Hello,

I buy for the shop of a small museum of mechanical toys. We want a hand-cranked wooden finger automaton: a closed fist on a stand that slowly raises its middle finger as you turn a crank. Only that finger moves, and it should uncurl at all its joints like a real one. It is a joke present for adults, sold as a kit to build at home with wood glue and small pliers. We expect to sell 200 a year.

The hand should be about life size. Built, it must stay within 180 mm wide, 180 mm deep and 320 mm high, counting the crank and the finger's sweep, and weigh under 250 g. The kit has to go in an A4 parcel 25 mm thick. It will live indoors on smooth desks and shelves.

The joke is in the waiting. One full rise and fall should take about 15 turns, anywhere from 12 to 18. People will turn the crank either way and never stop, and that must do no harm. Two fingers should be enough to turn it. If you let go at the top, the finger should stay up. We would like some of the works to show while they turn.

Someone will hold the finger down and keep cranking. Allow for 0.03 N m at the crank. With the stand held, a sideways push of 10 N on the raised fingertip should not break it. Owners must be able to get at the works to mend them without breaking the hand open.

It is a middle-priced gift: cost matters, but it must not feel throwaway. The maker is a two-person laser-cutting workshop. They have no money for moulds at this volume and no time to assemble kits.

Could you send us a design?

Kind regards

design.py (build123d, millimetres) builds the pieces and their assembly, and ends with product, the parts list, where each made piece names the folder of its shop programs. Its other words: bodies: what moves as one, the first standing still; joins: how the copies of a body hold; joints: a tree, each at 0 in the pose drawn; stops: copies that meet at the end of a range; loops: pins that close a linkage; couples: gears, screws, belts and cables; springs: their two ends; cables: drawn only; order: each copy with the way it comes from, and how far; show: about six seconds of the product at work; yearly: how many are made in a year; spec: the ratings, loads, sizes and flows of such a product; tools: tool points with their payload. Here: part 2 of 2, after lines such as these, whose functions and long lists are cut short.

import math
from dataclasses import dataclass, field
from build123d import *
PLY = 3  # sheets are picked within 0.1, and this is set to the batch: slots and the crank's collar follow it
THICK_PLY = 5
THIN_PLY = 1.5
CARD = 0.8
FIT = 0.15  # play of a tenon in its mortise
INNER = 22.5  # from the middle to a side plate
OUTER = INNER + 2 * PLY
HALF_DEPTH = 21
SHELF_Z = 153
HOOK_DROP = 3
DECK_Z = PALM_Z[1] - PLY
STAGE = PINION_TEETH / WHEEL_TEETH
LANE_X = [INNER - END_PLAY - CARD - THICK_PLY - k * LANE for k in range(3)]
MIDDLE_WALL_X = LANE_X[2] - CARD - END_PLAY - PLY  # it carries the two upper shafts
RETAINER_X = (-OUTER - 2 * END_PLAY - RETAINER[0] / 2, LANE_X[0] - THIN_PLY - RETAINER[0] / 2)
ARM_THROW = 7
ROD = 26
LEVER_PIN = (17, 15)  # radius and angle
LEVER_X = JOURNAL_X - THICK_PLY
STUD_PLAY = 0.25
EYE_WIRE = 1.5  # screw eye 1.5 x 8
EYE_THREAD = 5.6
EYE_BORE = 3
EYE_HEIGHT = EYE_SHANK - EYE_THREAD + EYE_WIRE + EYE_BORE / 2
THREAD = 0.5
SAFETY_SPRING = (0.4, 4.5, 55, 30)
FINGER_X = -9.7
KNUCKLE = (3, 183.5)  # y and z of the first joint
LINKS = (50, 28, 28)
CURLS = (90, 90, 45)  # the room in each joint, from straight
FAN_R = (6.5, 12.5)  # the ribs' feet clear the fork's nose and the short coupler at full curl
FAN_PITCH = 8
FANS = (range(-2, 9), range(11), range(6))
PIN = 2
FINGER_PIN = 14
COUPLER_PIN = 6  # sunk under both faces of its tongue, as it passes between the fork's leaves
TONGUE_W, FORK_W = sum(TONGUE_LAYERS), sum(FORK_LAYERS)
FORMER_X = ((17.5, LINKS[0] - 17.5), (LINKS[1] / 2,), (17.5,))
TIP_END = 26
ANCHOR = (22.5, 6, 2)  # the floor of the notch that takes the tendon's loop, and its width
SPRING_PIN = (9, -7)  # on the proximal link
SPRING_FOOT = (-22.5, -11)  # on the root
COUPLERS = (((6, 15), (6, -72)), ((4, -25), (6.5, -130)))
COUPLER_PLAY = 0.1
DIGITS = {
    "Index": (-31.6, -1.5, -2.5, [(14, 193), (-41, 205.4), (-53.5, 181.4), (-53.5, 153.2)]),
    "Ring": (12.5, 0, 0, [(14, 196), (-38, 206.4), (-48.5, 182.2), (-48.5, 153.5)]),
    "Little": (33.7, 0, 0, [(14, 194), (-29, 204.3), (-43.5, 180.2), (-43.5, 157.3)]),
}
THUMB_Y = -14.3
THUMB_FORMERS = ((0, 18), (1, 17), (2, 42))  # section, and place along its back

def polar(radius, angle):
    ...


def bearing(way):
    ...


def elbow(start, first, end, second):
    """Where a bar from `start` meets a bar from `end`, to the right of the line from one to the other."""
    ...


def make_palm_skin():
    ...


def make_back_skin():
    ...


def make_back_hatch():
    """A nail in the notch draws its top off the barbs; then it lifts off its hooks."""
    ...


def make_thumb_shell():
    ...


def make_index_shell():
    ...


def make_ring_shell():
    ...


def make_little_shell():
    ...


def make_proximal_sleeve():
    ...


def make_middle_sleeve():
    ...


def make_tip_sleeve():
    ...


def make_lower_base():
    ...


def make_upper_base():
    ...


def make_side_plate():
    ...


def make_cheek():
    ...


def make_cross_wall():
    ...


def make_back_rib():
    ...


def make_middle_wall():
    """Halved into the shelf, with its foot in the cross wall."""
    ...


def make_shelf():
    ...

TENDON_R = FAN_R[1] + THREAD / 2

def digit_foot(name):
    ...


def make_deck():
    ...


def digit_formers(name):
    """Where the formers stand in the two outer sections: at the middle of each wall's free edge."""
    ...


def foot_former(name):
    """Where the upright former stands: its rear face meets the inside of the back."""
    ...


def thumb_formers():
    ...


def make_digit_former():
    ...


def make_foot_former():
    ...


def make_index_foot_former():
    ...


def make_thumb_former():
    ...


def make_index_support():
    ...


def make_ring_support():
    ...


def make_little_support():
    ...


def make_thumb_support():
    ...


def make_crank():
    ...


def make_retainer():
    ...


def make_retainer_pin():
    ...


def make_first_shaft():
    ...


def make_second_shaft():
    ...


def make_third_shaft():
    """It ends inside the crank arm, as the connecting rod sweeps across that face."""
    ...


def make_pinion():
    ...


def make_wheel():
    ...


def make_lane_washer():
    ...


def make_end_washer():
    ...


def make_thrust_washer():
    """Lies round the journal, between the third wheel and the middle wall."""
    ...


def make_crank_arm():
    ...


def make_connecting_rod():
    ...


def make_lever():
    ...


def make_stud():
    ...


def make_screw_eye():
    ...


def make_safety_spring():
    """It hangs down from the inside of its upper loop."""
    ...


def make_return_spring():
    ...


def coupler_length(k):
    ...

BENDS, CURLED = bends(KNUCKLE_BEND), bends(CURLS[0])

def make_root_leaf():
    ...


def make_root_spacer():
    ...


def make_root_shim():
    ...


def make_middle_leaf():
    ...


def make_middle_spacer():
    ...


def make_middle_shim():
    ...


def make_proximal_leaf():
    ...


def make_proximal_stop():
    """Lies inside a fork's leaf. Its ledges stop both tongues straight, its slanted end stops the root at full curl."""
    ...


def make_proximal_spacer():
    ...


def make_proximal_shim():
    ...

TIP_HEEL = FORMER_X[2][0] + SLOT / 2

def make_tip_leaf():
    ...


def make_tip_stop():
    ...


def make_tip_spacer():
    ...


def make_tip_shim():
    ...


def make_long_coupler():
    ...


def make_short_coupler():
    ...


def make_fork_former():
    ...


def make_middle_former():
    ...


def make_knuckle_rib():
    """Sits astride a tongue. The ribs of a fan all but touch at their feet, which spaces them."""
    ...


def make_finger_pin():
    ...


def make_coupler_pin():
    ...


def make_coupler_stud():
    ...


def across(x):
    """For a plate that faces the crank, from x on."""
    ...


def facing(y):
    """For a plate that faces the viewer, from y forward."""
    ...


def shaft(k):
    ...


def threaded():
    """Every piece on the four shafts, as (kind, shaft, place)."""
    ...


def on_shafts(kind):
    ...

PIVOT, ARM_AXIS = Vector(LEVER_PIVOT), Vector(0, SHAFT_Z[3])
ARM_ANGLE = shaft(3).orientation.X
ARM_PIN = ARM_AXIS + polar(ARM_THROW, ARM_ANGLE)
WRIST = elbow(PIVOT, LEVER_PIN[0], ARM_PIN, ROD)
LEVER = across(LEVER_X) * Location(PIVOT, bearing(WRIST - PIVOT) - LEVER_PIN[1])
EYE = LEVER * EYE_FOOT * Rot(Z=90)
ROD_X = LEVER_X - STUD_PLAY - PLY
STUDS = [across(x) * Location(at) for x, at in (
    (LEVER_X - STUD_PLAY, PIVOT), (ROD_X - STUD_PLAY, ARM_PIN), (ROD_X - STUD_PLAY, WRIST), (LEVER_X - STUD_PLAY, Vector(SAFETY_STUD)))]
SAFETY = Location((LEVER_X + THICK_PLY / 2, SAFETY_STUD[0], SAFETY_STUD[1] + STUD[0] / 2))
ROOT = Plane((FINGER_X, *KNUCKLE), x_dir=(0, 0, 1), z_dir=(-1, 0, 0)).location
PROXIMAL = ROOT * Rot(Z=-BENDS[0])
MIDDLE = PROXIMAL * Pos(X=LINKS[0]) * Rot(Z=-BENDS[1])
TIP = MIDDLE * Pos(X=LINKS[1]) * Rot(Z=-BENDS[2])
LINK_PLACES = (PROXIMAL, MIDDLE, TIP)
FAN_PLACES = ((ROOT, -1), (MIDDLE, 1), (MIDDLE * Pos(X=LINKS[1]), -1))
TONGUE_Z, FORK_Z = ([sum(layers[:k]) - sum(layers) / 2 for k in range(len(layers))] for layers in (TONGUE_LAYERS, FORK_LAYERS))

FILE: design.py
COUPLER_ENDS = [(near * Location(polar(*COUPLERS[k][0])), far * Location(polar(*COUPLERS[k][1])))
                for k, (near, far) in enumerate(((ROOT, MIDDLE), (PROXIMAL * Pos(X=LINKS[0]), TIP)))]
COUPLER_Z = (-THIN_PLY / 2, FORK_W / 2 + COUPLER_PLAY)
RETURN_FOOT, RETURN_PIN = (ROOT * Pos(*SPRING_FOOT)).position, (PROXIMAL * Pos(*SPRING_PIN)).position
RETURN_FITTED = round((RETURN_PIN - RETURN_FOOT).length - PIN / 2, 1)
RETURN = Plane(RETURN_FOOT, x_dir=(1, 0, 0), z_dir=RETURN_PIN - RETURN_FOOT).location


def coupler_place(k):
    near, far = (end.position for end in COUPLER_ENDS[k])
    return Plane(near, x_dir=far - near, z_dir=(-1, 0, 0)).location * Pos(Z=COUPLER_Z[k])


def crosswise(place, thickness):
    """For a former or rib that stands across a link."""
    return place * Rot(Y=90) * Pos(Z=-thickness / 2)


def fan(joint):
    place, way = FAN_PLACES[joint]
    return [place * Rot(Z=way * k * FAN_PITCH) for k in FANS[joint]]


def digit(name):
    """A fixed finger leans about the middle of the deck."""
    z = DECK_Z + PLY / 2
    return digit_foot(name) * Location((0, 0, z), (0, DIGITS[name][2], 0)) * Pos(Z=-z) * across(0)


DIGIT_FORMER_PLACES = [digit(name) * place for name in DIGITS for place in digit_formers(name)]
FOOT_PLACES = [digit(name) * foot_former(name) for name in DIGITS]
THUMB_FORMER_PLACES = [facing(THUMB_Y) * place for place in thumb_formers()]


if __name__ == "__main__":
    side_plate, cheek = make_side_plate(), make_cheek()
    retainer, retainer_pin = make_retainer(), make_retainer_pin()
    pinion, wheel, lane_washer, end_washer, stud = make_pinion(), make_wheel(), make_lane_washer(), make_end_washer(), make_stud()
    root_leaf, middle_leaf = make_root_leaf(), make_middle_leaf()
    proximal_leaf, proximal_stop, tip_leaf, tip_stop = make_proximal_leaf(), make_proximal_stop(), make_tip_leaf(), make_tip_stop()
    fork_former, knuckle_rib = make_fork_former(), make_knuckle_rib()
    finger_pin, coupler_pin, coupler_stud = make_finger_pin(), make_coupler_pin(), make_coupler_stud()
    digit_former, upright_former, thumb_former = make_digit_former(), make_foot_former(), make_thumb_former()
    assembly = Compound(children=[
        Location((0, 0, 0)) * make_lower_base(),  # Lower base-1
        Location((0, 0, THICK_PLY)) * make_upper_base(),  # Upper base-1
        *[across(x) * side_plate for x in (-INNER - PLY, INNER)],  # Side plate
        *[across(x) * cheek for x in (-OUTER, OUTER - PLY)],  # Cheek
        facing(HALF_DEPTH) * make_cross_wall(),  # Cross wall-1
        across(MIDDLE_WALL_X) * make_middle_wall(),  # Middle wall-1
        facing(HALF_DEPTH) * make_back_rib(),  # Back rib-1
        Location((0, 0, SHELF_Z)) * make_shelf(),  # Shelf-1
        Location((0, 0, DECK_Z)) * make_deck(),  # Deck-1
        shaft(0) * facing(PLY / 2) * make_crank(),  # Crank-1
        *[shaft(0) * Pos(X=x) * facing(1.5 * PLY) * retainer for x in RETAINER_X],  # Retainer
        *[shaft(0) * Pos(X=x) * facing(1.5 * PLY) * retainer_pin for x in RETAINER_X],  # Retainer pin
        shaft(1) * facing(PLY / 2) * make_first_shaft(),  # First shaft-1
        shaft(2) * facing(PLY / 2) * make_second_shaft(),  # Second shaft-1
        shaft(3) * facing(PLY / 2) * make_third_shaft(),  # Third shaft-1
        *[place * pinion for place in on_shafts("Pinion")],  # Pinion
        *[place * wheel for place in on_shafts("Wheel")],  # Wheel
        *[place * lane_washer for place in on_shafts("Lane washer")],  # Lane washer
        *[place * end_washer for place in on_shafts("End washer")],  # End washer
        shaft(3) * across(LANE_X[2] - CARD) * make_thrust_washer(),  # Thrust washer-1
        shaft(3) * across(LEVER_X) * make_crank_arm(),  # Crank arm-1
        across(ROD_X) * Location(ARM_PIN, bearing(WRIST - ARM_PIN)) * make_connecting_rod(),  # Connecting rod-1
        LEVER * make_lever(),  # Lever-1
        *[place * stud for place in STUDS],  # Stud
        EYE * make_screw_eye(),  # Screw eye-1
        SAFETY * make_safety_spring(),  # Safety spring-1
        *[ROOT * Pos(Z=TONGUE_Z[k]) * root_leaf for k in (0, 3)],  # Root leaf
        ROOT * Pos(Z=TONGUE_Z[1]) * make_root_spacer(),  # Root spacer-1
        ROOT * Pos(Z=TONGUE_Z[2]) * make_root_shim(),  # Root shim-1
        *[PROXIMAL * Pos(Z=FORK_Z[k]) * proximal_leaf for k in (0, 5)],  # Proximal leaf
        *[PROXIMAL * Pos(Z=FORK_Z[k]) * proximal_stop for k in (1, 4)],  # Proximal stop
        PROXIMAL * Pos(Z=FORK_Z[2]) * make_proximal_spacer(),  # Proximal spacer-1
        PROXIMAL * Pos(Z=FORK_Z[3]) * make_proximal_shim(),  # Proximal shim-1
        *[MIDDLE * Pos(Z=TONGUE_Z[k]) * middle_leaf for k in (0, 3)],  # Middle leaf
        MIDDLE * Pos(Z=TONGUE_Z[1]) * make_middle_spacer(),  # Middle spacer-1
        MIDDLE * Pos(Z=TONGUE_Z[2]) * make_middle_shim(),  # Middle shim-1
        *[TIP * Pos(Z=FORK_Z[k]) * tip_leaf for k in (0, 5)],  # Tip leaf
        *[TIP * Pos(Z=FORK_Z[k]) * tip_stop for k in (1, 4)],  # Tip stop
        TIP * Pos(Z=FORK_Z[2]) * make_tip_spacer(),  # Tip spacer-1
        TIP * Pos(Z=FORK_Z[3]) * make_tip_shim(),  # Tip shim-1
        coupler_place(0) * make_long_coupler(),  # Long coupler-1
        coupler_place(1) * make_short_coupler(),  # Short coupler-1
        *[crosswise(LINK_PLACES[link] * Pos(X=x), PLY) * fork_former for link in (0, 2) for x in FORMER_X[link]],  # Fork former
        crosswise(MIDDLE * Pos(X=FORMER_X[1][0]), PLY) * make_middle_former(),  # Middle former-1
        *[crosswise(place, CARD) * knuckle_rib for joint in range(3) for place in fan(joint)],  # Knuckle rib
        *[place * Pos(Z=-FINGER_PIN / 2) * finger_pin for place in (*LINK_PLACES, PROXIMAL * Pos(*SPRING_PIN))],  # Finger pin
        *[place * Pos(Z=-COUPLER_PIN / 2) * coupler_pin for place in COUPLER_ENDS[0]],  # Coupler pin
        *[place * Pos(Z=COUPLER_Z[1] + THIN_PLY + COUPLER_PLAY) * Rot(X=180) * coupler_stud for place in COUPLER_ENDS[1]],  # Coupler stud
        RETURN * make_return_spring(),  # Return spring-1
        PROXIMAL * make_proximal_sleeve(),  # Proximal sleeve-1
        MIDDLE * make_middle_sleeve(),  # Middle sleeve-1
        TIP * make_tip_sleeve(),  # Tip sleeve-1
        digit("Index") * Pos(Z=-PLY / 2) * make_index_support(),  # Index support-1
        digit("Ring") * Pos(Z=-PLY / 2) * make_ring_support(),  # Ring support-1
        digit("Little") * Pos(Z=-PLY / 2) * make_little_support(),  # Little support-1
        facing(THUMB_Y + PLY / 2) * make_thumb_support(),  # Thumb support-1
        crosswise(FOOT_PLACES[0], PLY) * make_index_foot_former(),  # Index foot former-1
        *[crosswise(place, PLY) * upright_former for place in FOOT_PLACES[1:]],  # Foot former
        *[crosswise(place, PLY) * digit_former for place in DIGIT_FORMER_PLACES],  # Digit former
        *[crosswise(place, PLY) * thumb_former for place in THUMB_FORMER_PLACES],  # Thumb former
        digit("Index") * make_index_shell(),  # Index shell-1
        digit("Ring") * make_ring_shell(),  # Ring shell-1
        digit("Little") * make_little_shell(),  # Little shell-1
        facing(THUMB_Y) * make_thumb_shell(),  # Thumb shell-1
        facing(-HALF_DEPTH) * make_palm_skin(),  # Palm skin-1
        Location((0, HALF_DEPTH, 0), (-90, 0, 0)) * make_back_skin(),  # Back skin-1
        facing(HALF_DEPTH + 2 * CARD) * make_back_hatch(),  # Back hatch-1
    ])

# ---------------------------------------------------------------- product

MADE = {
    ("plywood", "maple"): [
        "Lower base", "Upper base", "Side plate", "Cheek", "Cross wall", "Middle wall", "Back rib", "Shelf", "Deck", "Crank", "Retainer",
        "First shaft", "Second shaft", "Third shaft", "Lane washer", "Crank arm", "Connecting rod", "Lever",
        "Root leaf", "Root spacer", "Proximal leaf", "Proximal stop", "Proximal spacer", "Middle leaf", "Middle spacer",
        "Tip leaf", "Tip stop", "Tip spacer", "Long coupler", "Short coupler", "Fork former", "Middle former",
        "Index support", "Ring support", "Little support", "Thumb support", "Index foot former", "Foot former", "Digit former", "Thumb former"],
    ("plywood", "#241612 plywood"): ["Pinion", "Wheel"],  # only their cut edges are charred so dark
    ("beech", "beech"): ["Stud"],
    ("brass C360", "brass"): ["Coupler stud"],
    ("spring steel", "steel"): ["Return spring"],
    ("card", "#efdcc8 card"): [
        "End washer", "Root shim", "Proximal shim", "Middle shim", "Tip shim", "Knuckle rib", "Proximal sleeve", "Middle sleeve", "Tip sleeve",
        "Index shell", "Ring shell", "Little shell", "Thumb shell", "Palm skin", "Back skin", "Back hatch", "Thrust washer"],
}
LOWEST = elbow(PIVOT, LEVER_PIN[0], ARM_AXIS, ROD + ARM_THROW)  # the lever's pin at the dead centre where the finger is straight
LEVER_DROP = bearing(WRIST - PIVOT) - bearing(LOWEST - PIVOT)
RAISE = (ARM_ANGLE - bearing(LOWEST - ARM_AXIS)) / STAGE**3
CYCLE = 360 / STAGE**3
SHAFT_BODIES = ("crank", "first shaft", "second shaft", "third shaft")
LINK_BODIES = ("frame", "proximal link", "middle link", "tip link")
COUPLER_BODIES = ("long coupler", "short coupler")
JOINTS = ("base knuckle", "middle joint", "tip joint")
SHAFTS = ("Crank-1", "First shaft-1", "Second shaft-1", "Third shaft-1")
LEFT, RIGHT, FRONT, REAR, ABOVE, BELOW = [-1, 0, 0], [1, 0, 0], [0, -1, 0], [0, 1, 0], [0, 0, 1], [0, 0, -1]


def copies(name, *numbers):
    return [f"{name}-{n}" for n in numbers]


def stack(k):
    """The copies on shaft k, from the thumb side to the crank side."""
    kinds = [kind for kind, _, _ in threaded()]
    return [f"{kind}-{kinds[:n + 1].count(kind)}" for n, (kind, on, _) in enumerate(threaded()) if on == k]


def on_shaft(kind, k):
    return next(name for name in stack(k) if name.startswith(kind))


def ribs(joint):
    before = sum(map(len, FANS[:joint]))
    return copies("Knuckle rib", *range(before + 1, before + len(FANS[joint]) + 1))


def spot(place, *point):
    return [round(v, 3) for v in (place * Pos(*point)).position]


def heading(place, *way):
    return [round(v, 5) for v in (place * Pos(*way)).position - place.position]


def along(body, place, point, way=(1, 0, 0)):
    return [body, spot(place, *point), heading(place, *way)]


def hinge(name, on, moves, place, **more):
    return {"name": name, "type": "hinge", "on": on, "moves": moves, "at": spot(place, 0, 0, 0), "axis": RIGHT, **more}


def put(names, way, travel):
    """One step for each copy."""
    return [{"put": [name], "from": way, "travel": travel} for name in names]


def glued(name, *others):
    return [[name, other, "glue"] for other in others]


def pressed(name, *others):
    return [[name, other, "press"] for other in others]


def astride(names, places, travel):
    """Ribs, formers and sleeves come on from the back of their finger."""
    return [{"put": [name], "from": heading(place, 0, 1, 0), "travel": travel} for name, place in zip(names, places)]


def group(name, first, *steps):
    return {"group": name, "steps": [{"put": [first]}, *steps]}


ROOT_STACK, MIDDLE_STACK = ([f"{name} leaf-1", f"{name} spacer-1", f"{name} shim-1", f"{name} leaf-2"] for name in ("Root", "Middle"))
PROXIMAL_STACK, TIP_STACK = ([f"{name} {layer}" for layer in ("leaf-1", "stop-1", "spacer-1", "shim-1", "stop-2", "leaf-2")] for name in ("Proximal", "Tip"))
ROOT_LEAVES, MIDDLE_LEAVES, PROXIMAL_LEAVES, TIP_LEAVES = (copies(f"{name} leaf", 1, 2) for name in ("Root", "Middle", "Proximal", "Tip"))
GEARS = (stack(1)[:3], stack(2)[1:], ["Crank arm-1", *stack(3)])  # glued face to face, so that the flat shafts needn't carry the torque
SIDE_PLATES = copies("Side plate", 1, 2)
FEET = ["Index foot former-1", *copies("Foot former", 1, 2)]
DIGIT_FORMERS = copies("Digit former", *range(1, len(DIGIT_FORMER_PLACES) + 1))
SHELL_FORMERS = {name: [FEET[k], *DIGIT_FORMERS[2 * k:2 * k + 2]] for k, name in enumerate(DIGITS)}
SHELL_FORMERS["Thumb"] = copies("Thumb former", *range(1, len(THUMB_FORMERS) + 1))
TENDON_TOP = FAN_R[1] + THREAD
EYE_MIDDLE = Location(spot(EYE, 0, 0, EYE_HEIGHT))

product = {
    "name": "Hand-cranked wooden finger automaton",
    "yearly": 200,
    "pieces": {
        **{name: {"folder": name.lower().replace(" ", "_"), "material": material, "finish": finish} for (material, finish), names in MADE.items() for name in names},
        "Retainer pin": {"bought": "ISO2338 1x6"},
        "Finger pin": {"bought": "ISO2338 2x14"},
        "Coupler pin": {"bought": "ISO2338 2x6"},
        "Screw eye": {"bought": "screw eye 1.5 x 8, eye 3, wood thread, zinc plated steel", "material": "zinc steel", "finish": "zinc steel", "grams": 0.3,
                      "threads": [{"male": True, "d": EYE_WIRE, "pitch": -0.68, "from": [0, 0, -EYE_THREAD], "to": [0, 0, 0]}]},
        "Safety spring": {"bought": "extension spring 0.4 x 4.5 x 30, initial tension 0.9 N, 0.067 N/mm", "material": "spring steel", "finish": "steel", "grams": 0.7},
    },
    "bodies": {
        "frame": ["Lower base-1"],
        "crank": [SHAFTS[0], *stack(0), *copies("Retainer", 1, 2), *copies("Retainer pin", 1, 2)],
        "first shaft": [SHAFTS[1], *stack(1)],
        "second shaft": [SHAFTS[2], *stack(2)],
        "third shaft": [SHAFTS[3], *stack(3), "Thrust washer-1", "Crank arm-1", "Stud-2"],
        "connecting rod": ["Connecting rod-1"],
        "lever": ["Lever-1", "Stud-3", "Screw eye-1"],
        "proximal link": [*PROXIMAL_STACK, *copies("Fork former", 1, 2), "Finger pin-4", "Coupler stud-1", "Proximal sleeve-1"],
        "middle link": [*MIDDLE_STACK, "Middle former-1", *ribs(1), *ribs(2), *copies("Finger pin", 2, 3), "Coupler pin-2", "Middle sleeve-1"],
        "tip link": [*TIP_STACK, "Fork former-3", "Coupler stud-2", "Tip sleeve-1"],
        "long coupler": ["Long coupler-1"],
        "short coupler": ["Short coupler-1"],
    },
    "joins": [
        *glued("Upper base-1", "Lower base-1", *SIDE_PLATES),
        *(join for name in ("Cross wall-1", "Back rib-1", "Shelf-1", "Deck-1", "Palm skin-1", "Back skin-1") for join in glued(name, *SIDE_PLATES)),
        *([f"Cheek-{n}", f"Side plate-{n}", "glue"] for n in (1, 2)),
        *glued("Middle wall-1", "Cross wall-1", "Shelf-1", "Back rib-1", "Deck-1", *copies("Stud", 1, 4)),
        *glued("Back skin-1", "Palm skin-1"),
        *(["Back hatch-1", plate, "snap"] for plate in SIDE_PLATES),
        *(join for name in DIGITS for join in glued(f"{name} support-1", "Deck-1", f"{name} shell-1")),
        *glued("Deck-1", *FEET),
        *glued("Thumb support-1", "Cheek-1", "Palm skin-1", "Thumb shell-1"),
        *(join for name, formers in SHELL_FORMERS.items() for former_copy in formers for join in glued(former_copy, f"{name} support-1", f"{name} shell-1")),
        *glued("Crank-1", *copies("Retainer", 1, 2)),
        *(join for n in (1, 2) for join in pressed(f"Retainer pin-{n}", "Crank-1", f"Retainer-{n}")),
        *([SHAFTS[k], name, "glue"] for k in range(4) for name in stack(k) if name.startswith(("Pinion", "Wheel"))),
        *glued("Crank arm-1", SHAFTS[3], "Stud-2"),
        *glued("Lever-1", "Stud-3"),
        ["Safety spring-1", "Stud-4", "linked"],
        *([a, b, "glue"] for layers in (*GEARS, ROOT_STACK, PROXIMAL_STACK, MIDDLE_STACK, TIP_STACK) for a, b in zip(layers, layers[1:])),
        *(join for leaf in ROOT_LEAVES for join in glued(leaf, "Deck-1", "Shelf-1", *ribs(0)) + pressed(leaf, "Finger pin-1", "Coupler pin-1")),
        *(join for leaf in PROXIMAL_LEAVES for join in glued(leaf, *copies("Fork former", 1, 2)) + pressed(leaf, "Finger pin-4")),
        *(join for leaf in MIDDLE_LEAVES for join in glued(leaf, "Middle former-1", *ribs(1), *ribs(2)) + pressed(leaf, *copies("Finger pin", 2, 3), "Coupler pin-2")),
        *glued("Fork former-3", *TIP_LEAVES),
        *pressed("Coupler stud-1", "Proximal leaf-2"),
        *pressed("Coupler stud-2", "Tip leaf-2"),
        *glued("Proximal sleeve-1", *copies("Fork former", 1, 2)),
        *glued("Middle sleeve-1", "Middle former-1"),
        *glued("Tip sleeve-1", "Fork former-3"),
    ],
    "joints": [
        *(hinge(SHAFT_BODIES[k], "frame", SHAFT_BODIES[k], shaft(k)) for k in range(4)),
        hinge("crank pin", "third shaft", "connecting rod", STUDS[1] * Pos(Z=STUD_PLAY + PLY / 2)),
        hinge("lever", "frame", "lever", LEVER * Pos(Z=THICK_PLY / 2)),
        *(hinge(JOINTS[k], LINK_BODIES[k], LINK_BODIES[k + 1], LINK_PLACES[k], range=[-BENDS[k], CURLED[k] - BENDS[k]]) for k in range(2)),
        hinge(JOINTS[2], LINK_BODIES[2], LINK_BODIES[3], TIP),
        *(hinge(COUPLER_BODIES[k], LINK_BODIES[k], COUPLER_BODIES[k], coupler_place(k) * Pos(Z=THIN_PLY / 2)) for k in range(2)),
    ],
    "loops": [
        {"between": ["connecting rod", "lever"], "at": spot(STUDS[2], 0, 0, STUD_PLAY + PLY / 2), "axis": RIGHT},
        *({"between": [COUPLER_BODIES[k], LINK_BODIES[k + 2]], "at": spot(coupler_place(k), coupler_length(k), 0, THIN_PLY / 2), "axis": RIGHT} for k in range(2)),
    ],
    "stops": [
        *({"joint": JOINTS[0], "at": at, "between": ["Proximal stop-1", "Root leaf-1"]} for at in (-BENDS[0], CURLED[0] - BENDS[0])),
        {"joint": JOINTS[1], "at": -BENDS[1], "between": ["Proximal stop-1", "Middle leaf-1"]},
    ],
    "couples": [
        *({"follows": SHAFT_BODIES[k], "drive": SHAFT_BODIES[k - 1], "ratio": -STAGE, "between": [on_shaft("Wheel", k), on_shaft("Pinion", k - 1)]} for k in (1, 2, 3)),
        # The couplers leave the finger one freedom, and the tendon sets it. The middle joint keeps within
        # 2 degrees of this ratio over the whole stroke
        {"follows": JOINTS[1], "drive": "lever", "ratio": BENDS[1] / LEVER_DROP, "cable": True},
    ],
    "springs": [{"copy": "Return spring-1", "from": ["frame", spot(RETURN, 0, 0, 0)], "to": ["proximal link", spot(RETURN, 0, 0, RETURN_FITTED)]}],
    # There are no electrics. The tendon is waxed braided polyester, with a ready-made loop for the notch in the fingertip.
    # Its other end is hitched to the safety spring, so that the finger is just straight when the lever is lowest
    "cables": [
        {"d": THREAD, "finish": "white polyester", "through": [
            along("frame", SAFETY, (0, 0, -SAFETY_SPRING[3]), BELOW),
            along("lever", EYE_MIDDLE, (EYE_WIRE, 0, EYE_BORE), BELOW),
            along("lever", EYE_MIDDLE, (0, 0, 0), LEFT),
            along("lever", EYE_MIDDLE, (-EYE_WIRE, 0, EYE_BORE), ABOVE),
            ["frame", [FINGER_X, KNUCKLE[0] + TENDON_R, DECK_Z], ABOVE],
            along("frame", ROOT, (0, TENDON_TOP, 0)),
            *(along(LINK_BODIES[link + 1], LINK_PLACES[link], (x, TENDON_TOP, 0)) for link in (0, 1) for x in (0, LINKS[link])),
            along("tip link", TIP, (0, TENDON_TOP, 0)),
            along("tip link", TIP, (TIP_HEEL, TENDON_R, 0)),
            along("tip link", TIP, (ANCHOR[0] + THREAD / 2, ANCHOR[1], 0), (0, -1, 0)),
        ]},
    ],
    "order": [
        {"put": ["Lower base-1"]},
        *put(["Upper base-1"], ABOVE, 10),
        group("first shaft", SHAFTS[1], *put(stack(1), RIGHT, 30)),
        group("second shaft", SHAFTS[2], *put(stack(2)[::-1], LEFT, 30)),
        group("third shaft", SHAFTS[3], *put([*stack(3)[::-1], "Thrust washer-1"], LEFT, 30)),
        group("walls", "Middle wall-1", *put(["Shelf-1"], FRONT, 35), *put(["Cross wall-1"], BELOW, 10)),
        group("lever", "Lever-1", *put(["Screw eye-1"], heading(EYE, 0, 0, 1), 10)),
        group("safety spring", "Stud-4", *put(["Safety spring-1"], RIGHT, 15)),
        # The works are built up on the right side plate. The crank goes in first, so its pinion and washers are threaded on
        # its free end, and its inner retainer is pinned with nothing in the way of the pliers.
        group(
            "works", "Side plate-2",
            *put(["Cheek-2"], RIGHT, 10),
            *put(["Crank-1"], RIGHT, 70),
            *put(stack(0)[::-1], LEFT, 65),
            *put(["Retainer-2"], heading(shaft(0), 0, 1, 0), 10),
            *put(["Retainer pin-2"], heading(shaft(0), 0, 1, 0), 10),
            *put(["@first shaft", "@second shaft", "@third shaft", "@walls", "Back rib-1"], LEFT, 70),
            *put(["Crank arm-1", "@lever", "Stud-1", "Connecting rod-1", *copies("Stud", 2, 3), "@safety spring"], LEFT, 30),
            *put(["Side plate-1", "Cheek-1"], LEFT, 20),
            *put(["Retainer-1", "Retainer pin-1"], heading(shaft(0), 0, 1, 0), 10),
        ),
        *put(["@works"], ABOVE, 15),
        {"put": ["Palm skin-1"], "path": [[0, 0, HOOK_DROP + FIT], [0, -50, 0]]},
        *put(["Deck-1"], ABOVE, 10),
        group("root", ROOT_STACK[0], *put(ROOT_STACK[1:], LEFT, 10)),
        group(
            "middle tongue", MIDDLE_STACK[0], *put([*MIDDLE_STACK[1:3], "Long coupler-1", MIDDLE_STACK[3], "Coupler pin-2"], LEFT, 12),
            *astride(["Middle former-1"], [MIDDLE], 20),
        ),
        group("tip fork", TIP_STACK[0], *put(TIP_STACK[1:], LEFT, 10), *astride(["Fork former-3"], [TIP], 20)),
        group(
            "finger", PROXIMAL_STACK[0], *put(PROXIMAL_STACK[1:], LEFT, 10), *astride(copies("Fork former", 1, 2), [PROXIMAL] * 2, 20),
            *put(["@middle tongue"], heading(PROXIMAL, 0, -1, 0), 25), *put(["Finger pin-2"], LEFT, 20),
            *put(["@root"], heading(PROXIMAL, -1, 0, 0), 20), *put(["Finger pin-1", "Coupler pin-1", "Finger pin-4"], LEFT, 20),
            *put(["@tip fork"], heading(TIP, 1, 0, 0), 25), *put(["Finger pin-3", "Short coupler-1", *copies("Coupler stud", 1, 2)], LEFT, 20),
            *(step for joint in range(3) for step in astride(ribs(joint), fan(joint), 10)),
            *put(["Return spring-1"], FRONT, 15),
            # The tendon is laid in the formers' open notches before the sleeves close them.
            *astride([f"{name} sleeve-1" for name in ("Proximal", "Middle", "Tip")], LINK_PLACES, 25),
        ),
        # The tendon's free end drops through the deck, and is led through the lever's eye and hitched from the open back.
        # A new tendon is tied to the old one at the fingertip and drawn in by it, through the hatch.
        *put(["@finger"], ABOVE, 60),
        *(step for name in DIGITS for step in (
            group(f"{name} frame", f"{name} support-1", *astride(SHELL_FORMERS[name], [digit(name) * place for place in (foot_former(name), *digit_formers(name))], 25)),
            *put([f"@{name} frame"], heading(digit(name), 0, 1, 0), 60),
            *put([f"{name} shell-1"], heading(digit(name), 0, 1, 0), 60),
        )),
        *put(["Thumb support-1"], LEFT, 20),
        *astride(SHELL_FORMERS["Thumb"], THUMB_FORMER_PLACES, 20),
        {"put": ["Thumb shell-1"], "path": [[-24, 0, 12], [0, -3, 0], [-50, 0, 0]]},
        *put(["Back skin-1"], REAR, 20),
        {"put": ["Back hatch-1"], "path": [[0, 0, HOOK_DROP + FIT], [0, 20, 0]]},
    ],
    "show": [
        {"move": {"crank": RAISE}, "seconds": 2.5, "steady": True},
        {"move": {"crank": RAISE}, "seconds": 0.5},
        {"move": {"crank": CYCLE}, "seconds": 3.5, "steady": True},
    ],
    "tools": [{"on": "Tip leaf-1", "at": spot(TIP, TIP_END, ANCHOR[1], FORK_Z[0]), "payload_kg": 0}],
    "spec": {
        "grams": 180,
        "work": [{"drive": "crank", "by": "finger", "out": "base knuckle", "travel": CURLS[0], "newtons": 14}],  # in half a cycle, about eight turns
        "loads": [{"joint": "crank", "newton_metres": 0.03}],  # twice what the safety spring lets the hand put in
    },
}
